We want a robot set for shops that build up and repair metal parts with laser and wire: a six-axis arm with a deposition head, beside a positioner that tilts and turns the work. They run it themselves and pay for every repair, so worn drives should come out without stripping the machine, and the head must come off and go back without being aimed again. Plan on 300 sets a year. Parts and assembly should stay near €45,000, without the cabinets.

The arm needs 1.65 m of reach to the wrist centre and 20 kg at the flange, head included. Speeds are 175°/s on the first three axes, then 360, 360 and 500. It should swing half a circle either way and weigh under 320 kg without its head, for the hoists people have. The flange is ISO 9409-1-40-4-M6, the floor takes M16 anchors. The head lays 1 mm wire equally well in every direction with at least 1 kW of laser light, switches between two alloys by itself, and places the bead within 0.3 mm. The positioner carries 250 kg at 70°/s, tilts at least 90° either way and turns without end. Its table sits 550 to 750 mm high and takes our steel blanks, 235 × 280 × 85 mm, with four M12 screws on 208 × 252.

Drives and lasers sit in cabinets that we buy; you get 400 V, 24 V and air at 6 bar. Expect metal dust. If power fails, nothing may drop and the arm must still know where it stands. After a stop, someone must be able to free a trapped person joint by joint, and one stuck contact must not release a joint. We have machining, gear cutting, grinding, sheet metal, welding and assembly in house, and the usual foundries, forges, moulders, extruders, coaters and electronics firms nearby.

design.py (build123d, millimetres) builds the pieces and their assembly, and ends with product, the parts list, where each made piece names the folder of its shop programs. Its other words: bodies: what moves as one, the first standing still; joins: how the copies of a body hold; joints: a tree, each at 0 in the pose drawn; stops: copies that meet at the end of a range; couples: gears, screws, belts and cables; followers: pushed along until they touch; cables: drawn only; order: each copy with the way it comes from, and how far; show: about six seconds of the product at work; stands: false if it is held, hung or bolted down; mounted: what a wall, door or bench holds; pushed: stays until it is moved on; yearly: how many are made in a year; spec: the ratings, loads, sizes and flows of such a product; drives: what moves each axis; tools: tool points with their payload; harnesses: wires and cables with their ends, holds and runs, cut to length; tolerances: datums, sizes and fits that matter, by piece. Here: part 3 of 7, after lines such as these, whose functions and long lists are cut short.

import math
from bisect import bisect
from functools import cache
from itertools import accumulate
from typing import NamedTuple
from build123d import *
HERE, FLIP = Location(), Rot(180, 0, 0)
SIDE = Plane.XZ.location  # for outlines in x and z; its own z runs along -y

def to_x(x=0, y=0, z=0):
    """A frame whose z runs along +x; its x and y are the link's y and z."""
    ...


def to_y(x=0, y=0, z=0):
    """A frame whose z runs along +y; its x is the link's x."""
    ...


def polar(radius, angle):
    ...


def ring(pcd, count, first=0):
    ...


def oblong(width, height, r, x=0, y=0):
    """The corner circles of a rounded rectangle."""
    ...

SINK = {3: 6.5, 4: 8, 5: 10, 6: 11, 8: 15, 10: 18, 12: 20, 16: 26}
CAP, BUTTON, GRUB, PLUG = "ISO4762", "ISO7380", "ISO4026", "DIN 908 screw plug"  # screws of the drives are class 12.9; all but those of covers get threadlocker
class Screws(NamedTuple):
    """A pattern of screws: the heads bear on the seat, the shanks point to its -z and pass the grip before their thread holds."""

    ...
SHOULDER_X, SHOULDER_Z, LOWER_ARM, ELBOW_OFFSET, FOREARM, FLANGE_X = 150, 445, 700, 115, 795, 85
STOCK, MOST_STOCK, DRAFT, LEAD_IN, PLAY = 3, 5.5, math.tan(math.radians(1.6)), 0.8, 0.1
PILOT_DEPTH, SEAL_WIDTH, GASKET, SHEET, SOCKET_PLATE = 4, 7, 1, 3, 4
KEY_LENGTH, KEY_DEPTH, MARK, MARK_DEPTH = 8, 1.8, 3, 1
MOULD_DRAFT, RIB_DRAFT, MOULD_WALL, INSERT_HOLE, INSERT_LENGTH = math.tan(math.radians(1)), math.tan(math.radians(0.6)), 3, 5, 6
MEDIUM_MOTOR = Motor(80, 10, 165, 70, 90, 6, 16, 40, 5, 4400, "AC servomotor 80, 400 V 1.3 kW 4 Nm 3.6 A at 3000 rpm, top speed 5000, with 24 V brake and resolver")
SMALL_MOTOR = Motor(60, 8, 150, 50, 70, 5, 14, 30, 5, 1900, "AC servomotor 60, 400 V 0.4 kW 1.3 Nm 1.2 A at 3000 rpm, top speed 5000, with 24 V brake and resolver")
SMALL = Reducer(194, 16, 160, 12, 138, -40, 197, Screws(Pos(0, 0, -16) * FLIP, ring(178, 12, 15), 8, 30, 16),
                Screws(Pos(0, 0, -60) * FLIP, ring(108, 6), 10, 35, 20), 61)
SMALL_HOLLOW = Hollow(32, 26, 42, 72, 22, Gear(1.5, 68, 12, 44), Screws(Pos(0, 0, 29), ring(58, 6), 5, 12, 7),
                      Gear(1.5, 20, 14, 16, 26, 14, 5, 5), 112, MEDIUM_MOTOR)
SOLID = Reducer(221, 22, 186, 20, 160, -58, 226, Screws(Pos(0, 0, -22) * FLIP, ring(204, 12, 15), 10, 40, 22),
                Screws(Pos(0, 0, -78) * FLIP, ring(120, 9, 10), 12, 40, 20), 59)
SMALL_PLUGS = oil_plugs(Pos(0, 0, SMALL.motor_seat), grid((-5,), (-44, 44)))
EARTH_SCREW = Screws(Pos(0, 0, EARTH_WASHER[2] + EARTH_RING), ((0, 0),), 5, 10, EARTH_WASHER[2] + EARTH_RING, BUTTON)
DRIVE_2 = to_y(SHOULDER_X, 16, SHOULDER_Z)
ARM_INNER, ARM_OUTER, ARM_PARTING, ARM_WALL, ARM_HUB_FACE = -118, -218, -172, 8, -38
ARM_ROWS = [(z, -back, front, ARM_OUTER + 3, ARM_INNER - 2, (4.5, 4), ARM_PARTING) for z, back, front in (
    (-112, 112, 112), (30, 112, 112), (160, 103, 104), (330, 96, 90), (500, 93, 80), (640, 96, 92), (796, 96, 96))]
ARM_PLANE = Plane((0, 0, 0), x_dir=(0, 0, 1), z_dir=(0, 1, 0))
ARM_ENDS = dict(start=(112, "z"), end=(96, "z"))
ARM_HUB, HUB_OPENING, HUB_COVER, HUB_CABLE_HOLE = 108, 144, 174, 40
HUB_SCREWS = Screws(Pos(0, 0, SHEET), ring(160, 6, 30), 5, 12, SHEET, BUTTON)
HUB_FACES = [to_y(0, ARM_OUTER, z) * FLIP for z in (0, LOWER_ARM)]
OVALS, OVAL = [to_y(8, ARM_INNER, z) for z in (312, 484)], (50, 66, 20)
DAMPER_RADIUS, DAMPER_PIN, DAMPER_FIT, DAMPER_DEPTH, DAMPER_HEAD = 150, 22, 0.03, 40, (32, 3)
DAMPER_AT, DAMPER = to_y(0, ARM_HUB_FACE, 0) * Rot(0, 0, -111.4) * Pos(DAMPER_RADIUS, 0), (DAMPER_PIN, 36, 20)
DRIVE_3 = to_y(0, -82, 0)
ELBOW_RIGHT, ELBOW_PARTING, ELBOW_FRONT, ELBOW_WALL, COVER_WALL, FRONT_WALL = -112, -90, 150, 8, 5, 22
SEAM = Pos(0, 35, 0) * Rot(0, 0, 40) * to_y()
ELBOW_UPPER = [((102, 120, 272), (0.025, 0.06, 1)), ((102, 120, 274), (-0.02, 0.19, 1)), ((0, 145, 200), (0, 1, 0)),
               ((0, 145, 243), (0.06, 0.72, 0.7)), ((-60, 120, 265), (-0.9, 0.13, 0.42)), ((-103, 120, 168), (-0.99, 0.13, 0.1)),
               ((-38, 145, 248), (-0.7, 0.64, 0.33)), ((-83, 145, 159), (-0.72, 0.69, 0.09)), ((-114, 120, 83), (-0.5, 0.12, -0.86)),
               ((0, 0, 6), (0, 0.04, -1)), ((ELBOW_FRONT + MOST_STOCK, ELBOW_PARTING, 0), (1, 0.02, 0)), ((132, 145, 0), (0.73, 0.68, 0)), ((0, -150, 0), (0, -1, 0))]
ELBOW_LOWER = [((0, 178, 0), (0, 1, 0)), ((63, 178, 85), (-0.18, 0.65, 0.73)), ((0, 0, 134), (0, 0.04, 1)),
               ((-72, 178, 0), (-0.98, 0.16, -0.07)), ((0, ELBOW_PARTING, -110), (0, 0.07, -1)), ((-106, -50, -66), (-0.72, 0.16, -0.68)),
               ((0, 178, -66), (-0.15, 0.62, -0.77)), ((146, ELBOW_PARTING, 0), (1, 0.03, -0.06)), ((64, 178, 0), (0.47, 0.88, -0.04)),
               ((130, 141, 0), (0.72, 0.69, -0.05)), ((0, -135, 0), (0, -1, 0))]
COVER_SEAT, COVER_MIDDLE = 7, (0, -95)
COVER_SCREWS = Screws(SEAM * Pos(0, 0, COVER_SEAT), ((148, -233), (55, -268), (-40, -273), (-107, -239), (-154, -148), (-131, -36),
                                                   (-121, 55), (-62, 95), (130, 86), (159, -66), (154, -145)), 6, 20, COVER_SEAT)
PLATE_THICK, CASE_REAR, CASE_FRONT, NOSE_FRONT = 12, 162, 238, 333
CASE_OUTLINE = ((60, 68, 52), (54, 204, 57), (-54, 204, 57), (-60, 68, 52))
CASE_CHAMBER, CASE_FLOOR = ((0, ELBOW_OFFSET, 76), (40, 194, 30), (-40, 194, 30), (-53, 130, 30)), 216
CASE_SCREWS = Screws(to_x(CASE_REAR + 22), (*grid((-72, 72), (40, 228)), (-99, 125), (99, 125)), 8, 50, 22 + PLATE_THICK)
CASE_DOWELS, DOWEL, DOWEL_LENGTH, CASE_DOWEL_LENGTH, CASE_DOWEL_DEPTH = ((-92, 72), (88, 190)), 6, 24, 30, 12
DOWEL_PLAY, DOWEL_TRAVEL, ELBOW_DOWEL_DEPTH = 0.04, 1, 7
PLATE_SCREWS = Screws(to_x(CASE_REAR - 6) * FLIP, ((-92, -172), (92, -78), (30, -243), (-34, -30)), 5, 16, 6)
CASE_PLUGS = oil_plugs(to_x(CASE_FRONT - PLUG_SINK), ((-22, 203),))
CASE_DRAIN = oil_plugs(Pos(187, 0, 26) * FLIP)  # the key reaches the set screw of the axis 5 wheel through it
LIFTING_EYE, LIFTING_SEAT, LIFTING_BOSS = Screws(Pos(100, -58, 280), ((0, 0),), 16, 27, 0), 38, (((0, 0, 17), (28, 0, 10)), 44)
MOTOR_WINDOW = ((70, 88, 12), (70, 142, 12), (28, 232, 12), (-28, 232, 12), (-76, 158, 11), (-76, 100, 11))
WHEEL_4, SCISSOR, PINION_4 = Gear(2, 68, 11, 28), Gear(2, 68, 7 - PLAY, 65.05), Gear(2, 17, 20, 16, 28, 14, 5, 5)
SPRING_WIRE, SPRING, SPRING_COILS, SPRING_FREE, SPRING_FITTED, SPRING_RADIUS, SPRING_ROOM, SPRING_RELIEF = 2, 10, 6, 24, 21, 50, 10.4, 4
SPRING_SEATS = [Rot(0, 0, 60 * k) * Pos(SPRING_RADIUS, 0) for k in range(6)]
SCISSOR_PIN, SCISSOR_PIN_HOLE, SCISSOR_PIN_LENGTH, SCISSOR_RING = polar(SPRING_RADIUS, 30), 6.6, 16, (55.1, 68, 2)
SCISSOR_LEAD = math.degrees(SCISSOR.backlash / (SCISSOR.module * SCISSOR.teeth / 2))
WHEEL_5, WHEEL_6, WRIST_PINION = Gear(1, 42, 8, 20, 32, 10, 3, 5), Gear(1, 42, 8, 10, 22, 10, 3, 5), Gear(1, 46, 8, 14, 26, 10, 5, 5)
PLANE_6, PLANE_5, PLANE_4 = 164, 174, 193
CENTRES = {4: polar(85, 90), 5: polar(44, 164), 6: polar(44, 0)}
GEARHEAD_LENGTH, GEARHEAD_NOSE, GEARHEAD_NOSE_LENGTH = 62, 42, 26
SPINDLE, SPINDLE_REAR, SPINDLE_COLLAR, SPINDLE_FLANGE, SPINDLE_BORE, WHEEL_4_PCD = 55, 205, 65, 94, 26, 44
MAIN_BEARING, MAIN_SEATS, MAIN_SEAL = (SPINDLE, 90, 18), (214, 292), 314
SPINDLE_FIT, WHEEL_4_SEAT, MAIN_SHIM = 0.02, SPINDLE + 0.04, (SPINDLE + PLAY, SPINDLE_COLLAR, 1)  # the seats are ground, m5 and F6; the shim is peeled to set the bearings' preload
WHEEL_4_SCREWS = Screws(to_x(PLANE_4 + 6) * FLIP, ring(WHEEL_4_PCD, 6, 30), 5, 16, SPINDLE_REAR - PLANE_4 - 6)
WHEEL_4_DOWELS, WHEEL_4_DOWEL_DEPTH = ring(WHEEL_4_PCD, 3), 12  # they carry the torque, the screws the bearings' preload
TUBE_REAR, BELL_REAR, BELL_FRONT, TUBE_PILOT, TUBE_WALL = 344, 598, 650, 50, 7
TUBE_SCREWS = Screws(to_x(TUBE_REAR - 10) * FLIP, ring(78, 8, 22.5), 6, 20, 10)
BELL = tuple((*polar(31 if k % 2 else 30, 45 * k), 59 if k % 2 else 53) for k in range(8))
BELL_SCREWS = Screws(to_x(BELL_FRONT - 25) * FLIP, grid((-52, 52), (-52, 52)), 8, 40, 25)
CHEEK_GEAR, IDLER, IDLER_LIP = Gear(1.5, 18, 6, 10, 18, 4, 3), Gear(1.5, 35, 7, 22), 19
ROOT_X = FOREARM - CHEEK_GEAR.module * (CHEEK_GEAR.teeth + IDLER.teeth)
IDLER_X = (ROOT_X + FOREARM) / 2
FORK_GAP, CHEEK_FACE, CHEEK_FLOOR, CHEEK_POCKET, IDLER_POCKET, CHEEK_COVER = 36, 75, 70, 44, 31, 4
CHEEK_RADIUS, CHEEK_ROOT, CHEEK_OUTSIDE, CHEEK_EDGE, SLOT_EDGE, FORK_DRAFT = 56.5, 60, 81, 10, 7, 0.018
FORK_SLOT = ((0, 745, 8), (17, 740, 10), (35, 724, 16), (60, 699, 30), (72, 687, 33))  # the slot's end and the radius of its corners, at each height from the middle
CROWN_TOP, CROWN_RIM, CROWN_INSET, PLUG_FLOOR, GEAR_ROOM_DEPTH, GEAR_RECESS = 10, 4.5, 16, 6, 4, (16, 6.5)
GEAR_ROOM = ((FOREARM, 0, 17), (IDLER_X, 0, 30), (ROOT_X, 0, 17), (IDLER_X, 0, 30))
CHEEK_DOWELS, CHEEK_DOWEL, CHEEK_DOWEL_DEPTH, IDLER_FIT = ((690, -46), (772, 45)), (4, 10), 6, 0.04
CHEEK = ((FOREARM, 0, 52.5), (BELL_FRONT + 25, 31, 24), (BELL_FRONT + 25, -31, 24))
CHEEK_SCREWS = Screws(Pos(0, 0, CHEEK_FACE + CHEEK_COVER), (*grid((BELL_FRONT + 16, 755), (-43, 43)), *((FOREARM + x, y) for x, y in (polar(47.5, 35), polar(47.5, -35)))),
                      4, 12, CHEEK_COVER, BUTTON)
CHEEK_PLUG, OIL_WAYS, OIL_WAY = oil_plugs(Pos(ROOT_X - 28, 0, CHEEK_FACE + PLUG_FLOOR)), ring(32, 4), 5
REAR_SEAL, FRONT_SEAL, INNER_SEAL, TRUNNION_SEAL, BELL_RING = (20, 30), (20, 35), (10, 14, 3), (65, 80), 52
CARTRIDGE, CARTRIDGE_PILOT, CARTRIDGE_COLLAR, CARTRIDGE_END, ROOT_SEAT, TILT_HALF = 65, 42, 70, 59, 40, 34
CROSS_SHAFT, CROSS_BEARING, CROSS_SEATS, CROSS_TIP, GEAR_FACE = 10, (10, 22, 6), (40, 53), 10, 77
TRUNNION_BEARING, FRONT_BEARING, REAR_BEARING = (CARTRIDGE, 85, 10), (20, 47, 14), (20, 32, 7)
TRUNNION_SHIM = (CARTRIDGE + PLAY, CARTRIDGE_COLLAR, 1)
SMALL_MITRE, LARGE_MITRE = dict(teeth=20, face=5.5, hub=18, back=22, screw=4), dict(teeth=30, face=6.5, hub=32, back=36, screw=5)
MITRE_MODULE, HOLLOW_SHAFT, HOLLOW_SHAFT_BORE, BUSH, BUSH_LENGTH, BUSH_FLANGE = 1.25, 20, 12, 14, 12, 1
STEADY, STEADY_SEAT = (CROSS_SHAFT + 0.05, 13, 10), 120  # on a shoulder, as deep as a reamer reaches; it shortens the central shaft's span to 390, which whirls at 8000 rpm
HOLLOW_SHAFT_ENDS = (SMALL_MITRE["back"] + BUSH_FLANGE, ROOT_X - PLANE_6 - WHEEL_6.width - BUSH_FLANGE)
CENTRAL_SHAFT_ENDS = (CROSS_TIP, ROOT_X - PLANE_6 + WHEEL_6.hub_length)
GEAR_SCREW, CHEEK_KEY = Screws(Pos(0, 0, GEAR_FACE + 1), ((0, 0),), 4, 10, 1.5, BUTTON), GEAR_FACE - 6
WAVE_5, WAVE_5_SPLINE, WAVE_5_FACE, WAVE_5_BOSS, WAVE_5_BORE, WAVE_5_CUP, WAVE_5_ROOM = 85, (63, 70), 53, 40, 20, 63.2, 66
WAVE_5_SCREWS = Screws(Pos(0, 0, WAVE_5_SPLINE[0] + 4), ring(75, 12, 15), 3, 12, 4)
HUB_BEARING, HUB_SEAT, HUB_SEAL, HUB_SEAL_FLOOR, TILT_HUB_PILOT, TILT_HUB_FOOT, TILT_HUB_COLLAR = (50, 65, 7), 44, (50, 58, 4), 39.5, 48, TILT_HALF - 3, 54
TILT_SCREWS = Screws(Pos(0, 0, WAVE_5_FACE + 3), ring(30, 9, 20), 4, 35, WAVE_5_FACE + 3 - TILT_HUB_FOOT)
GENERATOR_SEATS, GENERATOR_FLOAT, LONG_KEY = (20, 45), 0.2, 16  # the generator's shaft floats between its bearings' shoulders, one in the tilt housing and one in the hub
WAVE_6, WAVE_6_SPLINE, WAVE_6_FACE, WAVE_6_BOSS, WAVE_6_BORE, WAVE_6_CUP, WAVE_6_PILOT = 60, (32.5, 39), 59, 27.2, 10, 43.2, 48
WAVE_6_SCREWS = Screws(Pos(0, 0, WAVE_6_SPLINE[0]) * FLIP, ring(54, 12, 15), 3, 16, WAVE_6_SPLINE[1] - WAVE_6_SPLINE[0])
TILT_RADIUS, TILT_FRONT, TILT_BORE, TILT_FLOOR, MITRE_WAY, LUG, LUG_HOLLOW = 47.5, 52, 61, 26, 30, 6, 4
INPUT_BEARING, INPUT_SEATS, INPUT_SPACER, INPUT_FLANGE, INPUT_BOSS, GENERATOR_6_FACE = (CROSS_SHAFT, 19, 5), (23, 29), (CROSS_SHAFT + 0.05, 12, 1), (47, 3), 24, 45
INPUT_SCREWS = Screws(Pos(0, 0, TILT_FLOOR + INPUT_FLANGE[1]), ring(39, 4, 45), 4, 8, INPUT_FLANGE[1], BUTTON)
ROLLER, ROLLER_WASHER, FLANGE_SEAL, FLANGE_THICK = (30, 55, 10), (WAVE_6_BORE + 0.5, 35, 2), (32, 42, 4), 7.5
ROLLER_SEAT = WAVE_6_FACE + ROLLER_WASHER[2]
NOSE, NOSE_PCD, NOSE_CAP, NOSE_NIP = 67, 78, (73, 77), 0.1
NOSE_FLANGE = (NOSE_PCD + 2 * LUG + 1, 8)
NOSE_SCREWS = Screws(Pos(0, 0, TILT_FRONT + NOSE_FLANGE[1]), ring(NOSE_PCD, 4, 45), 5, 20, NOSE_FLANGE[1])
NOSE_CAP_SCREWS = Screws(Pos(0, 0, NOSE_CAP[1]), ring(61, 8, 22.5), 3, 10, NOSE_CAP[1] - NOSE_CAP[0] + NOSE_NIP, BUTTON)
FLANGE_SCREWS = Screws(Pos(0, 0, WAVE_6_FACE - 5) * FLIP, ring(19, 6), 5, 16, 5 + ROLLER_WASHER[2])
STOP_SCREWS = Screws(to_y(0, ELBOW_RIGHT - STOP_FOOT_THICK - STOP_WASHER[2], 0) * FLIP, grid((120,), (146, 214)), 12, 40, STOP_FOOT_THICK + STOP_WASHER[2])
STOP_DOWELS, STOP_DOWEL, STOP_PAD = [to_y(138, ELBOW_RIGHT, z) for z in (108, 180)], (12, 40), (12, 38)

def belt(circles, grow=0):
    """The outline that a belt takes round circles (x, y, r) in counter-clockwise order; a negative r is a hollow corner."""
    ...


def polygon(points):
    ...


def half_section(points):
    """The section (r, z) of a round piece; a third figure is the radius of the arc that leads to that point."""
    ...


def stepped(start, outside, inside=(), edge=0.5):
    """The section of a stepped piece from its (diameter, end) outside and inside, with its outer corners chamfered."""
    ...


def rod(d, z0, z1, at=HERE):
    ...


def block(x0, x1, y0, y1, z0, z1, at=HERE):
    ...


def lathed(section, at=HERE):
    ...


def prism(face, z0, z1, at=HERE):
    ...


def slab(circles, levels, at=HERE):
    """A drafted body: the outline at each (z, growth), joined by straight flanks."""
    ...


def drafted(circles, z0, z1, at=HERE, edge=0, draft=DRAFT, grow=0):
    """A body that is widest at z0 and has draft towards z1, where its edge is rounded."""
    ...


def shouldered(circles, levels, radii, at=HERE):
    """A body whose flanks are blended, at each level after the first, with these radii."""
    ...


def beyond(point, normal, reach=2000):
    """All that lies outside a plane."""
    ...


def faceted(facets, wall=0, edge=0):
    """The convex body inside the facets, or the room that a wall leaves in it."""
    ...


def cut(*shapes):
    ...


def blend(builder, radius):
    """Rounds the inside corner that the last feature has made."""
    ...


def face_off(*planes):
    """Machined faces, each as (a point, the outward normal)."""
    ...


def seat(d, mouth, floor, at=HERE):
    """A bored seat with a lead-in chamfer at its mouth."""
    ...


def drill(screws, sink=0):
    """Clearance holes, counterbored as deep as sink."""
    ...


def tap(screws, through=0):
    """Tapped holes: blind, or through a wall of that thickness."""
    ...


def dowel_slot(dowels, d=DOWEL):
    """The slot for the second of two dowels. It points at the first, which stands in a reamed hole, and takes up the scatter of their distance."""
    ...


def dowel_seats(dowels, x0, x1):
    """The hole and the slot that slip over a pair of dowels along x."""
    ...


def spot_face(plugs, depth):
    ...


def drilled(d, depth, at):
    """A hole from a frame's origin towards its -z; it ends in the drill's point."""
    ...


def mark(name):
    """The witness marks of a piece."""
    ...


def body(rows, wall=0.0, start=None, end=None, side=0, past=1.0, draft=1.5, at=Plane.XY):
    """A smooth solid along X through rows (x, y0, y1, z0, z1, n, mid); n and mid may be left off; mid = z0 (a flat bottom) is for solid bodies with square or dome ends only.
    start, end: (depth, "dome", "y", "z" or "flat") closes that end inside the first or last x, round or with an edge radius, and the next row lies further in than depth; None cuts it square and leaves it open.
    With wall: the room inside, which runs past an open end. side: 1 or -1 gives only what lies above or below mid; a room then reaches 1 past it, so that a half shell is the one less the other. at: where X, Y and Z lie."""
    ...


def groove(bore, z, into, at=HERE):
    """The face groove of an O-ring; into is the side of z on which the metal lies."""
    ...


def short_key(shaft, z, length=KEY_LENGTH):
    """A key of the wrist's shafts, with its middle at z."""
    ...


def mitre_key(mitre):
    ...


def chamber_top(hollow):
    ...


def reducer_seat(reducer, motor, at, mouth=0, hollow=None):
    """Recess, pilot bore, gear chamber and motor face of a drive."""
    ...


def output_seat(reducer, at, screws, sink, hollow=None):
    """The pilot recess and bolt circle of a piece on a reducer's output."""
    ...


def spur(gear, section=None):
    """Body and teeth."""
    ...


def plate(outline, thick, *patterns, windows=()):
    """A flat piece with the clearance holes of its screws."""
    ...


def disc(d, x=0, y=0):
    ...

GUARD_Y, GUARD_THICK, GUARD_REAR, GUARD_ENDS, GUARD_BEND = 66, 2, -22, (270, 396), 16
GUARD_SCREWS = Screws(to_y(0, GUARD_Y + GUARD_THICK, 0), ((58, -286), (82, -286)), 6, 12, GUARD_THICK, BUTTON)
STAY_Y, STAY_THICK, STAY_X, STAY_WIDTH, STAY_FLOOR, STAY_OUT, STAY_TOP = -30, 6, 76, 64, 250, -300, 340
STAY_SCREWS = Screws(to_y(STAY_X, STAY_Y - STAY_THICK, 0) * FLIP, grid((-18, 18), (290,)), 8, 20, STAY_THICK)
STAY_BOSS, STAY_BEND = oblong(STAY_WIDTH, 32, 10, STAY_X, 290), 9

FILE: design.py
def folded(points, thick, radius):
    """The section of a sheet that is bent at each inner point of its centre line."""
    line = Wire.make_polygon([(x, y, 0) for x, y in points], close=False)
    line = line.fillet_2d(radius + thick / 2, [v for v in line.vertices() if any((Vector(v) - Vector(p)).length < 0.001 for p in points[1:-1])])
    sides = [line.offset_2d(thick / 2, side=side, closed=False) for side in (Side.LEFT, Side.RIGHT)]
    caps = [Edge.make_line(*(line @ end + (line % end).cross(Vector(0, 0, side)) * (thick / 2) for side in (1, -1))) for end in (0, 1)]
    return Face(Wire([*sides[0].edges(), *sides[1].edges(), *caps]))


GUARD_LINE = ((94, GUARD_Y + GUARD_THICK / 2), (GUARD_REAR, GUARD_Y + GUARD_THICK / 2), (GUARD_REAR, -24))
GUARD_CORNER = ((94, 318), (30, GUARD_ENDS[1]))
STAY_LINE = ((STAY_Y - STAY_THICK / 2, 304), (STAY_Y - STAY_THICK / 2, STAY_FLOOR), (STAY_OUT, STAY_FLOOR), (STAY_OUT, STAY_TOP))


GUARD_TIE, TRUNK_TIE, GUARD_NOTCH, STAY_TIES = (76, 312), (8, 380), (14, 284), ((-100, STAY_FLOOR), (-210, STAY_FLOOR), (STAY_OUT, STAY_TOP - 16))
TIE_LINE, TIE_WIDTH, TIE_THICK, TIE_Z = ((-56, 1), (-34, 1), (-9, 60), (-9, 98)), 30, 2, 86
TIE_SCREWS = Screws(Pos(0, 0, TIE_THICK), ((-47, -8), (-47, 8)), 5, 10, TIE_THICK)


def tie_slots(at, width=3, apart=12):
    """Two slots for a cable tie; the bundle lies along y."""
    cut(*(prism(belt(oblong(width, width + 4, 1, side * apart / 2)), -5, 5, at) for side in (-1, 1)))


@cache
def make_tie_bracket():
    with BuildPart() as bracket:
        add(prism(folded(TIE_LINE, TIE_THICK, TIE_THICK), -TIE_WIDTH / 2, TIE_WIDTH / 2, SIDE))
        tie_slots(to_x(TIE_LINE[-1][0], 0, TIE_Z))
        cut(prism(belt(oblong(7, 3, 1)), -5, 5, to_x(TIE_LINE[-1][0], 0, TIE_Z - 8)))
        drill(TIE_SCREWS)
    return bracket.part


def make_cable_guard():
    with BuildPart() as guard:
        add(prism(folded(GUARD_LINE, GUARD_THICK, GUARD_BEND), *GUARD_ENDS))
        cut(prism(polygon([*GUARD_CORNER, (GUARD_CORNER[0][0], GUARD_CORNER[1][1])]), -100, -GUARD_Y + 1, SIDE))
        cut(prism(belt(((*GUARD_NOTCH, 10), (GUARD_NOTCH[0], GUARD_ENDS[0] - 20, 10))), -GUARD_Y - 5, 5 - GUARD_Y, SIDE))
        tie_slots(to_y(GUARD_TIE[0], GUARD_Y, GUARD_TIE[1]))
        tie_slots(to_x(GUARD_REAR, *TRUNK_TIE))
        drill(GUARD_SCREWS)
    return guard.part


def make_guard_clamp():
    with BuildPart() as clamp:
        revolve(half_section(stepped(-4, [(26, 0), (20, GUARD_THICK), (26, GUARD_THICK + 4)], [(10, GUARD_THICK + 4)])), Axis.Z)
    return clamp.part


def make_harness_stay():
    with BuildPart() as stay:
        add(prism(folded(STAY_LINE, STAY_THICK, STAY_BEND), -STAY_WIDTH / 2, STAY_WIDTH / 2, to_x(STAY_X)))
        for at in (*(Pos(STAY_X, *tie) for tie in STAY_TIES[:2]), to_y(STAY_X, *STAY_TIES[2])):
            tie_slots(at, STAY_THICK, 16)
        drill(STAY_SCREWS)
    return stay.part


# ---- Lower arm ----
OUTPUT_2, OUTPUT_3 = to_y(0, DRIVE_2.position.Y, 0), Pos(0, 0, LOWER_ARM) * DRIVE_3
OVAL_DEPTH, OVAL_WINDOW = 5, (36, 36, 12)
OVAL_FIN, OVAL_FIN_END, OVAL_RIB, OVAL_EYE, OVAL_EYE_Z = (3.2, 24), -36, (12, 2.6), (10, 4, 1.5), -28
OVAL_SCREWS = Screws(Pos(0, 0, -2), ((0, -26), (0, 26)), 4, 8, SHEET, BUTTON)
HUB_FLOORS = [d.position.Y + r.output_screws.seat.position.Z - 2 for d, r in ((OUTPUT_2, SOLID), (OUTPUT_3, SMALL))]
ARM_EARTH = to_y(0, HUB_FLOORS[1], LOWER_ARM - 54) * FLIP  # the reducers' bearings are no bond, so the arm has its own earth


@cache
def lower_arm_outside():
    with BuildPart() as arm:
        add(body(ARM_ROWS, at=ARM_PLANE, **ARM_ENDS))
        add(lathed([(0, ARM_PARTING), (ARM_HUB - 1, ARM_PARTING), (ARM_HUB - 5, ARM_HUB_FACE - 1), (ARM_HUB - 9, ARM_HUB_FACE + STOCK), (0, ARM_HUB_FACE + STOCK)], to_y()))
        blend(arm, 12)
        add(drafted(((0, 0, 21), (80 - DAMPER_RADIUS, 0, 24)), -110, STOCK, DAMPER_AT, 4))
        add(lathed([(0, ARM_PARTING), (82, ARM_PARTING), (80, ARM_INNER + STOCK), (0, ARM_INNER + STOCK)], to_y(0, 0, LOWER_ARM)))
        add([lathed([(0, -40), (HUB_COVER / 2 + 3, -40), (HUB_COVER / 2 + 1.5, STOCK), (0, STOCK)], face) for face in HUB_FACES])
    return arm.part


@cache
def lower_arm_room():
    floor_2, floor_3 = HUB_FLOORS
    with BuildPart() as room:
        add(body(ARM_ROWS, ARM_WALL, at=ARM_PLANE, **ARM_ENDS))
        cut(rod(150, floor_3, ARM_INNER, to_y(0, 0, LOWER_ARM)), *(rod(HUB_COVER + 2, -19, 0, face) for face in HUB_FACES))
        add(rod(172, ARM_PARTING, floor_2, to_y()))
        add([rod(HUB_OPENING, -30, STOCK, face) for face in HUB_FACES])
    return room.part


def make_lower_arm():
    with BuildPart() as arm:
        add(lower_arm_outside())
        cut(lower_arm_room())
        cut(block(-200, 200, ARM_HUB_FACE, 0, -200, 200), block(-200, 200, ARM_INNER, 0, 500, 900), block(-200, 200, -300, ARM_OUTER, -200, 900))
        output_seat(SOLID, OUTPUT_2, SOLID.output_screws, 3)
        output_seat(SMALL, OUTPUT_3, SMALL.output_screws, 3, SMALL_HOLLOW)
        for face in HUB_FACES:
            tap(HUB_SCREWS.at(face))
        for oval in OVALS:
            cut(prism(belt(oblong(*OVAL), 0.5), -OVAL_DEPTH, 0, oval), prism(belt(oblong(*OVAL_WINDOW)), -14, 0, oval))
            tap(OVAL_SCREWS.at(oval), 8)
        seat(DAMPER_PIN, 0, -DAMPER_DEPTH - 1, DAMPER_AT)
        tap(EARTH_SCREW.at(ARM_EARTH))
        mark("Lower arm")
    return arm.part


@cache
def make_hub_cover(cable_hole=0):
    with BuildPart() as cover:
        plate(disc(HUB_COVER), SHEET, HUB_SCREWS, windows=[disc(cable_hole)] if cable_hole else [])
    return cover.part


def make_hub_grommet():
    with BuildPart() as grommet:
        revolve(half_section(stepped(-2, [(HUB_CABLE_HOLE + 4, 0), (HUB_CABLE_HOLE, SHEET), (HUB_CABLE_HOLE + 4, SHEET + 2)], [(HUB_CABLE_HOLE - 6, 1), (15, 2), (HUB_CABLE_HOLE - 6, SHEET + 2)])), Axis.Z)
    return grommet.part


def oval_eye(reach):
    return drafted(oblong(*OVAL_EYE, 0, OVAL_EYE_Z), reach, -OVAL_FIN[0], to_x(), draft=RIB_DRAFT, grow=RIB_DRAFT * reach)


def make_oval_cap():
    """Closes a hand hole, and carries the ribbed fin that the harness is tied to."""
    with BuildPart() as cap:
        add(prism(belt(oblong(*OVAL)), -OVAL_DEPTH, MOULD_WALL - OVAL_DEPTH))
        for outline in (oblong(*OVAL_FIN, 0.8), *(oblong(*OVAL_RIB, 0.8, 0, side * OVAL_FIN[1] / 2) for side in (-1, 1))):
            add(drafted(outline, -OVAL_DEPTH, OVAL_FIN_END, draft=RIB_DRAFT))
        cut(oval_eye(OVAL_FIN[0]))
        drill(OVAL_SCREWS)
    return cap.part


def make_damper():
    bore, outside, thick = DAMPER
    with BuildPart() as damper:
        plate(disc(outside), thick, windows=[disc(bore)])
    return damper.part


def damper_pin_section(stock=0):
    return stepped(-DAMPER_DEPTH, [(DAMPER_PIN + DAMPER_FIT + stock, DAMPER[2]), (DAMPER_HEAD[0], DAMPER[2] + DAMPER_HEAD[1])], edge=1)


def make_damper_pin():
    with BuildPart() as pin:
        revolve(half_section(damper_pin_section()), Axis.Z)
    return pin.part


# ---- Elbow ----
MOTOR_3_PAD = ((0, 0, 64), (92, -30, 12), (92, 30, 12))
ELBOW_TIE = DRIVE_3 * Pos(0, 0, SMALL.motor_seat)
WRIST_MOTORS = {n: to_x(ELBOW_FRONT, y, ELBOW_OFFSET + z) for n, (y, z) in CENTRES.items()}
FOREARM_AXIS = to_x(0, 0, ELBOW_OFFSET)
ELBOW_CLAMPS = [p for p in SMALL.case_screws.at(DRIVE_3).places if abs(p.position.X) < 30]  # four of the tapped holes go through
ELBOW_CLAMP, ELBOW_CLAMP_END = 6.75, SMALL.flange_thick + 27


@cache
def elbow_skin(wall=0):
    return faceted(ELBOW_UPPER, wall, 10 - wall).fuse(faceted(ELBOW_LOWER, wall, 10 - wall)).solid()


def behind(z):
    """All that lies on the housing's side of a plane parallel to the seam."""
    return block(-600, 600, -600, 600, -600, z, SEAM)


@cache
def elbow_outside():
    with BuildPart() as elbow:
        add(elbow_skin().cut(beyond((0, ELBOW_PARTING, 0), (0, -1, 0))))
        widest = elbow.faces().sort_by(Axis.Y)[0]
        loft([widest, Pos(0, ELBOW_RIGHT - STOCK - ELBOW_PARTING, 0) * widest.scale(0.97, about=widest.center())], ruled=True)
    return elbow.part

@cache
def elbow_room():
    with BuildPart() as room:
        add(elbow_skin(ELBOW_WALL).cut(beyond((0, ELBOW_RIGHT + 10, 0), (0, -1, 0)), beyond((ELBOW_FRONT - FRONT_WALL, 0, 0), (1, 0, 0))))
        add(prism(belt(MOTOR_WINDOW), ELBOW_FRONT - 40, ELBOW_FRONT + 12, to_x()))
        cut(rod(216, -40, 8, DRIVE_3), rod(196, -40, 26, DRIVE_3), prism(belt(MOTOR_3_PAD), 0, SMALL.motor_seat + STOCK, DRIVE_3))
        cut(*(rod(20, -COVER_SEAT - 24, 0, p) for p in COVER_SCREWS.places), prism(belt(LIFTING_BOSS[0]), -LIFTING_BOSS[1], 0, LIFTING_EYE.seat))
        cut(prism(belt([(x, -z, STOP_PAD[0]) for x, z in STOP_SCREWS.spots]), 0, STOP_PAD[1], to_y(0, ELBOW_RIGHT)))
    return room.part


def make_elbow_housing():
    with BuildPart() as housing:
        add(elbow_outside() & behind(-GASKET))
        cut(elbow_room())
        face_off(((ELBOW_FRONT, 0, 0), (1, 0, 0)), ((0, ELBOW_RIGHT, 0), (0, -1, 0)))
        cut(prism(belt(MOTOR_3_PAD, 1), SMALL.motor_seat, SMALL.motor_seat + 5, DRIVE_3), rod(LIFTING_SEAT, 0, 10, LIFTING_EYE.seat))
        reducer_seat(SMALL, MEDIUM_MOTOR, DRIVE_3, ELBOW_RIGHT - DRIVE_3.position.Y, SMALL_HOLLOW)
        tap(COVER_SCREWS._replace(grip=COVER_SEAT + GASKET))
        tap(CASE_SCREWS, FRONT_WALL)
        tap(STOP_SCREWS)
        tap(LIFTING_EYE)
        cut(*(rod(STOP_DOWEL[0], 0, STOP_DOWEL[1] / 2 + 1, at) for at in STOP_DOWELS), *(rod(ELBOW_CLAMP, -ELBOW_CLAMP_END, 0, p) for p in ELBOW_CLAMPS))
        tap(TIE_SCREWS.at(ELBOW_TIE))
        tap(SMALL_PLUGS.at(DRIVE_3), SMALL.motor_seat - chamber_top(SMALL_HOLLOW))
        dowel_seats(CASE_DOWELS, ELBOW_FRONT - ELBOW_DOWEL_DEPTH, ELBOW_FRONT)
        mark("Elbow housing")
    return housing.part


def scallops(screws, middle, floor, wall=0):
    """The drafted recesses for screw heads, open away from the middle; with a wall, the bosses behind them."""
    r, outward = SINK[screws.d] / 2 + 1.5, [(Vector(p) - Vector(middle)).normalized() * 22 for p in screws.spots]
    return [slab(((x, y, r), (x + out.X, y + out.Y, r + 3)), [(floor, wall), (floor + 170, wall + 170 * DRAFT)]) for (x, y), out in zip(screws.spots, outward)]


@cache
def cover_casting():
    with BuildPart() as cover:
        add(SEAM.inverse() * elbow_skin().cut(behind(-STOCK)))
        cut((SEAM.inverse() * elbow_skin(COVER_WALL)).cut(*scallops(COVER_SCREWS, COVER_MIDDLE, -2 * STOCK, COVER_WALL + 0.5)))
        cut(*scallops(COVER_SCREWS, COVER_MIDDLE, COVER_SEAT + 1.5))
    return cover.part


def make_elbow_cover():
    with BuildPart() as cover:
        add(cover_casting())
        face_off(((0, 0, 0), (0, 0, -1)))
        drill(COVER_SCREWS.at(SEAM.inverse()), 2)
    return cover.part


def make_cover_gasket():
    rim = max(cover_casting().cut(beyond((0, 0, 0), (0, 0, -1))).faces().group_by(Axis.Z)[0], key=lambda face: face.area)
    with BuildPart() as gasket:
        plate(rim, GASKET, COVER_SCREWS)
    return gasket.part


def make_motor_plate():
    """Carries the wrist motors and shuts the gear case's oil in, on flange sealant. Its own screws keep it on the case when the upper arm comes off."""
    with BuildPart() as carrier:
        add(prism(belt(CASE_OUTLINE), ELBOW_FRONT, CASE_REAR, to_x()))
        for n, face in WRIST_MOTORS.items():
            cut(rod(GEARHEAD_NOSE if n == 4 else SMALL_MOTOR.pilot, 0, PLATE_THICK, face))
            tap(SMALL_MOTOR.screws.at(face), PLATE_THICK)
        cut(rod(WHEEL_6.hub + 4, ELBOW_FRONT + 3, CASE_REAR, FOREARM_AXIS))
        drill(CASE_SCREWS)
        drill(PLATE_SCREWS, PLATE_THICK - PLATE_SCREWS.grip)
        dowel_seats(CASE_DOWELS, ELBOW_FRONT, CASE_REAR)
    return carrier.part


@cache
def gear_case_outside():
    with BuildPart() as case:
        add(slab(CASE_OUTLINE, [(CASE_REAR - STOCK, 0.8), (CASE_FRONT, -19)], to_x()))
        fillet(case.edges().group_by(Axis.X)[-1], 10)
        add(lathed([(0, CASE_FRONT - 20), (77, CASE_FRONT - 20), (74, CASE_FRONT + 20), (62, NOSE_FRONT - 7), (55, NOSE_FRONT, 8), (54.5, NOSE_FRONT + STOCK), (0, NOSE_FRONT + STOCK)], FOREARM_AXIS))
        blend(case, 8)
        add(drafted(oblong(24, 30, 6, 0, 56), CASE_FRONT - 20, NOSE_FRONT - 4, to_x(), 2))  # carries the witness mark of axis 4
        cut(*(to_x() * scallop for scallop in scallops(CASE_SCREWS, (0, ELBOW_OFFSET + 15), CASE_SCREWS.seat.position.X + 2)))
        cut(drafted(CASE_CHAMBER, CASE_REAR - STOCK, CASE_FLOOR, to_x(), 4))
    return case.part


CASE_THROAT, CASE_PLUG_WALL = 82, 20


def make_gear_case():
    with BuildPart() as case:
        add(gear_case_outside())
        face_off(((CASE_REAR, 0, 0), (-1, 0, 0)), ((NOSE_FRONT, 0, 0), (1, 0, 0)))
        cut(rod(CASE_THROAT, CASE_REAR, NOSE_FRONT, FOREARM_AXIS))
        seat(MAIN_BEARING[1], CASE_FLOOR, MAIN_SEATS[0] + MAIN_BEARING[2], FOREARM_AXIS)
        seat(MAIN_BEARING[1], NOSE_FRONT, MAIN_SEATS[1], FOREARM_AXIS)
        drill(CASE_SCREWS, STOCK)
        tap(PLATE_SCREWS)
        for plug in (CASE_PLUGS, CASE_DRAIN):
            spot_face(plug, 20)
            tap(plug, CASE_PLUG_WALL)
        cut(*(rod(DOWEL, CASE_REAR, CASE_REAR + CASE_DOWEL_DEPTH + 1, to_x(0, y, z)) for y, z in CASE_DOWELS))
        mark("Gear case")
    return case.part


# ---- Forearm ----
SPINDLE_SHOULDER, SPINDLE_NECK, WHEEL_4_LENGTH = MAIN_SEATS[1] + MAIN_BEARING[2], TUBE_REAR - TUBE_SCREWS.grip, MAIN_SEATS[0] - MAIN_SHIM[2] - SCISSOR_RING[2] - PLANE_4
WHEEL_4_SECTION = stepped(0, [(WHEEL_4.outside, WHEEL_4.width), (SPINDLE_COLLAR, WHEEL_4_LENGTH)], [(WHEEL_4.bore, SPINDLE_REAR - PLANE_4), (WHEEL_4_SEAT, WHEEL_4_LENGTH)], 0.3)
FRONT_BEARING_X = ROOT_X - LARGE_MITRE["back"] - FRONT_BEARING[2]
REAR_SEAL_X, FRONT_SEAL_X, FOREARM_BORE = SPINDLE_REAR + REAR_BEARING[2] + 1, FRONT_BEARING_X - 1, 30


def spindle_section(stock=0):
    """The bearings' seat and the seal's track are ground; the stock is on their diameters."""
    return stepped(SPINDLE_REAR, [(SPINDLE + SPINDLE_FIT + stock, SPINDLE_SHOULDER), (SPINDLE_COLLAR + stock, SPINDLE_NECK), (SPINDLE_FLANGE, TUBE_REAR), (TUBE_PILOT - 0.04, TUBE_REAR + 5)],
                   [(REAR_BEARING[1], SPINDLE_REAR + REAR_BEARING[2]), (REAR_SEAL[1], REAR_SEAL_X + SEAL_WIDTH), (SPINDLE_BORE, TUBE_REAR + 5)])


def make_spindle():
    with BuildPart() as spindle:
        revolve(half_section(spindle_section()), Axis.Z)
        drill(TUBE_SCREWS.at(to_x().inverse()))
        tap(WHEEL_4_SCREWS.at(to_x().inverse()))
        cut(*(drilled(DOWEL, WHEEL_4_DOWEL_DEPTH + 1, Pos(*p, SPINDLE_REAR) * FLIP) for p in WHEEL_4_DOWELS))
    return spindle.part


SPRING_POCKET = oblong(SPRING_ROOM, SPRING_FREE + 2, SPRING_RELIEF / 2 + 0.5, 0, (SPRING_FREE + 2 - SPRING_FITTED) / 2)
SPRING_SLOT = tuple((side * SPRING_ROOM / 2, (SPRING_RELIEF - SPRING_FITTED) / 2) for side in (-1, 1))
WHEEL_4_POCKETS = [Pos(0, 0, WHEEL_4.width) * at for at in SPRING_SEATS]
SCISSOR_POCKETS = [Rot(0, 0, -SCISSOR_LEAD) * at * FLIP for at in SPRING_SEATS]


def spring_pockets(places):
    """Each holds half of a spring, and has a slot across the end on which it bears."""
    for at in places:
        cut(prism(belt(SPRING_POCKET), -SPRING_ROOM / 2, 0, at), prism(belt([(*p, SPRING_RELIEF / 2) for p in SPRING_SLOT]), -SPRING_ROOM / 2, 0, at))


def make_wheel_4():
    with BuildPart() as wheel:
        spur(WHEEL_4, WHEEL_4_SECTION)
        drill(WHEEL_4_SCREWS.at(to_x(PLANE_4).inverse()), 6)
        cut(*(rod(DOWEL, 0, SPINDLE_REAR - PLANE_4, Pos(*p)) for p in (*WHEEL_4_DOWELS, SCISSOR_PIN)))
        spring_pockets(WHEEL_4_POCKETS)
    return wheel.part


def make_scissor_wheel():
    with BuildPart() as wheel:
        spur(SCISSOR)
        cut(rod(SCISSOR_PIN_HOLE, 0, SCISSOR.width, Pos(*SCISSOR_PIN)))
        spring_pockets(SCISSOR_POCKETS)
    return wheel.part


@cache
def forearm_outside():
    rear, tip = TUBE_REAR - STOCK, FRONT_BEARING_X + STOCK
    with BuildPart() as forearm:
        add(lathed([(0, rear - 2), (47, rear), (47, rear + 24), (44.5, rear + 34), (37.5, 540), (37.5, 574), (50, BELL_REAR - 1, -26), (0, BELL_REAR - 1)], to_x()))
        add(slab(BELL, [(BELL_REAR - 9, -42), (BELL_REAR, -8), (BELL_REAR + 3, -2.5), (BELL_REAR + 9, 0), (BELL_FRONT + 6, 0)], to_x()).cut(
            *(beyond((BELL_FRONT + MOST_STOCK, 0, 0), (1, 0, side * DRAFT)) for side in (-1, 1))))
        add(lathed([(0, BELL_FRONT), (27, BELL_FRONT), (27, tip), (0, tip + 1.5)], to_x()))
    return forearm.part


def forearm_room(past=0):
    rear, tip = TUBE_REAR - STOCK - 2 - past, FRONT_BEARING_X + STOCK + 2 + past
    return lathed([(0, rear), (21, rear), (21, 362), (37 - 0.5, 384), (37.5 - TUBE_WALL, 540), (37.5 - TUBE_WALL, 596), (40, 607), (56, 609), (61, 614, 5), (61, 634), (56, 639, 5), (FOREARM_BORE / 2, 641), (FOREARM_BORE / 2, tip), (0, tip)], to_x())


def make_forearm():
    with BuildPart() as forearm:
        add(forearm_outside())
        cut(forearm_room())
        face_off(((TUBE_REAR, 0, 0), (-1, 0, 0)), ((FRONT_BEARING_X, 0, 0), (1, 0, 0)))
        cut(rod(220, BELL_FRONT, ROOT_X, to_x()).cut(rod(FRONT_BEARING[1] - 0.04, BELL_FRONT, ROOT_X, to_x())))
        seat(TUBE_PILOT, TUBE_REAR, TUBE_REAR + 6, to_x())
        seat(FRONT_SEAL[1], FRONT_BEARING_X, FRONT_SEAL_X - SEAL_WIDTH, to_x())
        tap(TUBE_SCREWS)
        drill(BELL_SCREWS, BELL_FRONT - BELL_REAR)
        mark("Forearm")
    return forearm.part


NESTED = to_x(ROOT_X) * FLIP  # its z runs back from the apex of the mitre gears
HOLLOW_KEYS = (mitre_key(LARGE_MITRE), ROOT_X - PLANE_5 - WHEEL_5.length / 2)
CENTRAL_KEYS = (mitre_key(SMALL_MITRE), ROOT_X - PLANE_6 + WHEEL_6.length / 2 - WHEEL_6.width)
HOLLOW_MOUTHS, BUSH_SEAT = (Pos(0, 0, HOLLOW_SHAFT_ENDS[0]) * FLIP, Pos(0, 0, HOLLOW_SHAFT_ENDS[1])), BUSH_LENGTH + 1 + INNER_SEAL[2]
SHAFT_LEAD = 0.45  # leads the seals' lips on


def make_hollow_shaft():
    front, rear = HOLLOW_SHAFT_ENDS
    with BuildPart() as shaft:
        revolve(half_section(stepped(front, [(HOLLOW_SHAFT, rear)], [(HOLLOW_SHAFT_BORE, rear)], SHAFT_LEAD)), Axis.Z)
        cut(*(drilled(BUSH, BUSH_SEAT, mouth) for mouth in HOLLOW_MOUTHS), drilled(STEADY[1], STEADY_SEAT, HOLLOW_MOUTHS[0]), *(short_key(HOLLOW_SHAFT, z) for z in HOLLOW_KEYS))
    return shaft.part


def make_central_shaft():
    with BuildPart() as shaft:
        revolve(half_section(stepped(CENTRAL_SHAFT_ENDS[0], [(CROSS_SHAFT, CENTRAL_SHAFT_ENDS[1])], edge=SHAFT_LEAD)), Axis.Z)
        cut(*(short_key(CROSS_SHAFT, z) for z in CENTRAL_KEYS))
    return shaft.part


# ---- Wrist ----
CROSS_5, CROSS_6, CHEEK_5, CHEEK_6, TRUNNION = to_y(ROOT_X), to_y(ROOT_X) * FLIP, to_y(FOREARM), to_y(FOREARM) * FLIP, to_y() * FLIP
CARTRIDGE_TOP, ROOT_THROAT, TRUNNION_SEAT = CARTRIDGE_END + 2, 41, CARTRIDGE_END - TRUNNION_SHIM[2] - TRUNNION_BEARING[2]
TRUNNION_SEAL_Z, TRUNNION_WAY, CHEEKS = TRUNNION_SEAT - 1, 72, ((CROSS_5, CHEEK_5, CHEEK_FLOOR), (CROSS_6, CHEEK_6, CARTRIDGE_TOP))
# The snout of the tilt housing and the flange of the nose: round, with a lug for each screw
SNOUT = tuple(circle for a in range(45, 360, 90) for circle in (
    (0, 0, TILT_HALF), (*polar(TILT_HALF + LUG_HOLLOW + 0.2, a - 16), -LUG_HOLLOW), (*polar(NOSE_PCD / 2, a), LUG), (*polar(TILT_HALF + LUG_HOLLOW + 0.2, a + 16), -LUG_HOLLOW)))


def cartridge_screws(seat_at):
    return Screws(Pos(0, 0, 55), ring(53, 4, 45), 4, 25 if seat_at == ROOT_SEAT else 30, 55 - seat_at)


def fork_slot():
    """Round-ended at the cheeks' edges, and nearly square in the middle, where the tilt housing swings close."""
    def outline(z, end, r):
        corners = [(x, FORK_GAP + FORK_DRAFT * (x - ROOT_X) - r, r) for x, r in ((end + r, r), (FOREARM + 80, 5))]
        return Pos(0, 0, z) * belt([*((x, -y, r) for x, y, r in corners), *corners[::-1]]).outer_wire()

    return Solid.make_loft([outline(z, end, r) for z, end, r in (*((-z, end, r) for z, end, r in FORK_SLOT[:0:-1]), *FORK_SLOT)])


@cache
def fork_casting():
    rear = BELL_FRONT - STOCK
    width = drafted(oblong(2 * CHEEK_OUTSIDE, 200, 10), rear, FOREARM + 70, to_x(), draft=FORK_DRAFT)
    with BuildPart() as fork:
        add(prism(belt(((FOREARM, 0, CHEEK_RADIUS), (rear - 20, CHEEK_ROOT - 5, 5), (rear - 20, 5 - CHEEK_ROOT, 5))), -90, 90, SIDE) & width)
        fillet([edge for edge in fork.edges() if abs(edge.center().Y) > CHEEK_FACE and edge.center().X > rear + 1], CHEEK_EDGE)
        cut(fork_slot())
        blend(fork, SLOT_EDGE)
        add(shouldered(BELL, [(rear, 0), (BELL_FRONT + 22, -0.7), (BELL_FRONT + 52, -36)], (36,), to_x()) & width)
    return fork.part


def make_fork():
    with BuildPart() as fork:
        add(fork_casting())
        cut(beyond((BELL_FRONT, 0, 0), (-1, 0, 0)), rod(ROOT_THROAT, BELL_FRONT, ROOT_X, to_x()), rod(CARTRIDGE_PILOT, -ROOT_SEAT, ROOT_SEAT, CROSS_5))
        seat(FRONT_BEARING[1], BELL_FRONT, FRONT_BEARING_X + FRONT_BEARING[2], to_x())
        tap(BELL_SCREWS)
        groove(BELL_RING, BELL_FRONT, 1, to_x())
        for root, cheek, floor in CHEEKS:
            cut(block(-200, 200, -100, 100, CHEEK_FACE, 100, root), rod(CARTRIDGE_COLLAR + 1, ROOT_SEAT, CHEEK_FACE, root))
            cut(rod(2 * CHEEK_POCKET, floor, CHEEK_FACE, cheek), rod(2 * IDLER_POCKET, floor, CHEEK_FACE, root * Pos(IDLER_X - ROOT_X, 0)))
            cut(*(rod(CHEEK_DOWEL[0], CHEEK_FACE - CHEEK_DOWEL_DEPTH - 1, CHEEK_FACE, root * Pos(x - ROOT_X, y)) for x, y in CHEEK_DOWELS))
            tap(cartridge_screws(ROOT_SEAT).at(root))
            tap(CHEEK_SCREWS.at(root * Pos(-ROOT_X, 0)))
        seat(WAVE_5, CHEEK_FLOOR, WAVE_5_SPLINE[0], CHEEK_5)
        cut(*(rod(d, floor, CHEEK_FLOOR, CHEEK_5) for d, floor in ((WAVE_5_ROOM, WAVE_5_FACE), (HUB_BEARING[1], HUB_SEAT), (HUB_SEAL[1], HUB_SEAL_FLOOR), (TILT_HUB_COLLAR, 0))))
        tap(WAVE_5_SCREWS.at(CHEEK_5))
        cut(*(rod(d, floor, CHEEK_FLOOR, CHEEK_6) for d, floor in ((TRUNNION_SEAL[1], TRUNNION_SEAL_Z - SEAL_WIDTH), (TRUNNION_WAY, 0))))
        seat(TRUNNION_BEARING[1], CARTRIDGE_TOP, TRUNNION_SEAT, CHEEK_6)
        mark("Fork")
    return fork.part


@cache
def cheek_cover_casting():
    return shouldered(CHEEK, [(-STOCK, DRAFT * STOCK), (CROWN_RIM, -DRAFT * CROWN_RIM), (CROWN_TOP, -CROWN_INSET)], (4, 30))


def make_cheek_cover():
    """Carries the idler, and shuts a cheek's gears and oil in, on flange sealant, as do the hub, the trunnion, the nose and its cap."""
    with BuildPart() as cover:
        add(cheek_cover_casting())
        face_off(((0, 0, 0), (0, 0, -1)))
        cut(prism(belt(GEAR_ROOM), 0, GEAR_ROOM_DEPTH), *(rod(GEAR_RECESS[0], 0, GEAR_RECESS[1], Pos(x, 0)) for x in (ROOT_X, FOREARM)))
        cut(rod(CROSS_SHAFT, 0, CROWN_TOP, Pos(IDLER_X, 0)))
        cut(rod(CHEEK_DOWEL[0], 0, CROWN_TOP, Pos(*CHEEK_DOWELS[0])), prism(dowel_slot(CHEEK_DOWELS, CHEEK_DOWEL[0]), 0, CROWN_TOP))
        drill(CHEEK_SCREWS.at(Pos(0, 0, -CHEEK_FACE)), CROWN_TOP - CHEEK_COVER)
        spot_face(CHEEK_PLUG.at(Pos(0, 0, -CHEEK_FACE)), CROWN_TOP - PLUG_FLOOR)
        tap(CHEEK_PLUG.at(Pos(0, 0, -CHEEK_FACE)), PLUG_FLOOR)
    return cover.part


IDLER_Z = GEAR_FACE - CHEEK_GEAR.width
IDLER_SECTION = stepped(0, [(IDLER.outside, IDLER.width)], [(IDLER.bore, CROSS_BEARING[2]), (IDLER_LIP, IDLER.width)], 0.3)
IDLER_AXLE_SECTION = stepped(IDLER_Z, [(CROSS_SHAFT, IDLER_Z + CROSS_BEARING[2]), (13, CHEEK_FACE + GEAR_ROOM_DEPTH), (CROSS_SHAFT + IDLER_FIT, CHEEK_FACE + CROWN_TOP)], edge=0.3)


def make_idler():
    with BuildPart() as idler:
        spur(IDLER, IDLER_SECTION)
    return idler.part


def make_idler_axle():
    with BuildPart() as axle:
        revolve(half_section(IDLER_AXLE_SECTION), Axis.Z)
    return axle.part


@cache
def tilt_housing_casting():
    """A ball round the wrist's centre, with a flat at each cheek and a ribbed snout."""
    with BuildPart() as housing:
        add(lathed([(0, -TILT_RADIUS), (TILT_RADIUS, 0, TILT_RADIUS), (0, TILT_RADIUS, TILT_RADIUS)], to_x()))
        add(drafted(SNOUT, 0, TILT_FRONT + STOCK, to_x(), grow=2))
        cut(*(beyond((0, side * (TILT_HALF + STOCK), 0), (way_out * DRAFT, side, 0)) for side in (-1, 1) for way_out in (-1, 1)))
    return housing.part


def make_tilt_housing():
    with BuildPart() as housing:
        add(tilt_housing_casting())
        face_off(((TILT_FRONT, 0, 0), (1, 0, 0)), *(((0, side * TILT_HALF, 0), (0, side, 0)) for side in (-1, 1)))
        seat(CARTRIDGE_PILOT, TILT_HALF, -MITRE_WAY / 2, TRUNNION)
        seat(TILT_HUB_PILOT, TILT_HALF, TILT_HUB_FOOT, to_y())
        seat(CROSS_BEARING[1], TILT_HUB_FOOT, GENERATOR_SEATS[0] - GENERATOR_FLOAT, to_y())
        seat(TILT_BORE, TILT_FRONT, TILT_FLOOR, to_x())
        seat(MITRE_WAY, TILT_FLOOR, 0, to_x())
        cut(rod(IDLER_LIP - 1, 0, TILT_HUB_FOOT, to_y()))
        for screws in (TILT_SCREWS.at(to_y()), cartridge_screws(TILT_HALF).at(TRUNNION), INPUT_SCREWS.at(to_x()), NOSE_SCREWS.at(to_x())):
            tap(screws)
        mark("Tilt housing")
    return housing.part


def tilt_hub_section(stock=0):
    """The seal's track and the bearing's seat are ground; the stock is on their diameter."""
    spigot = TILT_SCREWS.seat.position.Z - 0.5
    return stepped(TILT_HUB_FOOT, [(TILT_HUB_PILOT - 0.04, TILT_HALF + 1), (HUB_BEARING[0] + stock, HUB_SEAT + HUB_BEARING[2]), (TILT_HUB_COLLAR, WAVE_5_FACE), (WAVE_5_BORE - 0.04, spigot)],
                   [(CROSS_BEARING[1], GENERATOR_SEATS[1] + CROSS_BEARING[2]), (16, spigot)], 0.4)


def make_tilt_hub():
    """The journal of axis 5 on the reducer's side. The flexspline's screws pass through it into the tilt housing."""
    with BuildPart() as hub:
        revolve(half_section(tilt_hub_section()), Axis.Z)
        drill(TILT_SCREWS)
    return hub.part


GENERATOR_5_SECTION = stepped(GENERATOR_SEATS[0], [(CROSS_SHAFT, GENERATOR_SEATS[0] + CROSS_BEARING[2]), (13, GENERATOR_SEATS[1]), (CROSS_SHAFT, GEAR_FACE - 0.5)], edge=0.3)
GENERATOR_6_SECTION = stepped(CROSS_TIP, [(CROSS_SHAFT, SMALL_MITRE["back"]), (INPUT_SPACER[1], INPUT_SEATS[0]), (CROSS_SHAFT, GENERATOR_6_FACE - 0.5)], edge=0.3)
GENERATOR_6_END = Pos(0, 0, GENERATOR_6_FACE - GEAR_FACE)
GENERATOR_5_KEY, GENERATOR_6_KEYS = CHEEK_KEY - (LONG_KEY - KEY_LENGTH) / 2, (mitre_key(SMALL_MITRE), CHEEK_KEY + GENERATOR_6_FACE - GEAR_FACE)


def make_generator_shaft(section, keys, key_length=KEY_LENGTH, end=HERE):
    with BuildPart() as shaft:
        revolve(half_section(section), Axis.Z)
        cut(*(short_key(CROSS_SHAFT, z, key_length) for z in keys))
        tap(GEAR_SCREW.at(end))
    return shaft.part


INPUT_END = INPUT_SEATS[1] + INPUT_BEARING[2]
INPUT_SECTION = stepped(INPUT_SEATS[0], [(MITRE_WAY - 0.04, TILT_FLOOR), (INPUT_FLANGE[0], TILT_FLOOR + INPUT_FLANGE[1]), (INPUT_BOSS, INPUT_END)],
                        [(INPUT_BEARING[1], INPUT_SEATS[0] + INPUT_BEARING[2]), (17, INPUT_SEATS[1]), (INPUT_BEARING[1], INPUT_END)], 0.3)


def make_input_carrier():
    """Holds the bearings of the axis 6 generator, which are open and let the oil through."""
    with BuildPart() as carrier:
        revolve(half_section(INPUT_SECTION), Axis.Z)
        drill(INPUT_SCREWS)
    return carrier.part


NOSE_END, ROLLER_END = NOSE_CAP[0] - NOSE_NIP, ROLLER_SEAT + ROLLER[2]
WRIST_NOSE_SECTION = stepped(WAVE_6_SPLINE[1], [(TILT_BORE - 0.04, TILT_FRONT), (NOSE_FLANGE[0], TILT_FRONT + NOSE_FLANGE[1]), (NOSE, NOSE_END)], [(WAVE_6_PILOT, ROLLER_SEAT), (ROLLER[1], NOSE_END)], 0.3)
NOSE_CAP_SECTION = stepped(ROLLER_END, [(ROLLER[1] - 0.04, NOSE_CAP[0]), (NOSE, NOSE_CAP[1])],
                           [(WAVE_6_PILOT, ROLLER_END + 1), (FLANGE_SEAL[1], ROLLER_END + 1 + FLANGE_SEAL[2]), (FLANGE_SEAL[1] - 4, NOSE_CAP[1])], 0.3)


def make_wrist_nose():
    """Holds the circular spline and the output bearing of axis 6."""
    with BuildPart() as nose:
        revolve(half_section(WRIST_NOSE_SECTION), Axis.Z)
        add(prism(belt(SNOUT), 0, FLANGE_X), mode=Mode.INTERSECT)
        drill(NOSE_SCREWS)
        tap(WAVE_6_SCREWS)
        tap(NOSE_CAP_SCREWS)
        mark("Wrist nose")
    return nose.part


def make_nose_cap():
    with BuildPart() as cap:
        revolve(half_section(NOSE_CAP_SECTION), Axis.Z)
        drill(NOSE_CAP_SCREWS)
    return cap.part

def make_roller_washer():
    bore, outside, thick = ROLLER_WASHER
    with BuildPart() as washer:
        plate(disc(outside), thick, FLANGE_SCREWS, windows=[disc(bore)])
    return washer.part


def cartridge_section(seat_at):
    """The bearing cartridge of a cross shaft; the longer one is also the trunnion of axis 5."""
    bore, width = CROSS_BEARING[1:]
    return stepped(seat_at - 3, [(CARTRIDGE_PILOT - 0.04, seat_at), (CARTRIDGE, CARTRIDGE_END), (CARTRIDGE_COLLAR, CARTRIDGE_TOP)],
                   [(bore, CROSS_SEATS[0] + width), (bore - 3, CROSS_SEATS[1]), (bore, CARTRIDGE_TOP)])


@cache
def make_cartridge(seat_at):
    with BuildPart() as cartridge:
        revolve(half_section(cartridge_section(seat_at)), Axis.Z)
        drill(cartridge_screws(seat_at), 6)
        cut(*(rod(OIL_WAY, 0, CARTRIDGE_TOP, Pos(*p)) for p in OIL_WAYS))
    return cartridge.part


def cross_shaft_section(mitre):
    return stepped(CROSS_TIP if mitre is SMALL_MITRE else 20, [(CROSS_SHAFT, mitre["back"]), (13, CROSS_SEATS[0]), (CROSS_SHAFT, GEAR_FACE - 0.5)], edge=0.3)


def make_cross_shaft(mitre):
    with BuildPart() as shaft:
        revolve(half_section(cross_shaft_section(mitre)), Axis.Z)
        cut(*(short_key(CROSS_SHAFT, z) for z in (mitre_key(mitre), CHEEK_KEY)))
        tap(GEAR_SCREW)
    return shaft.part
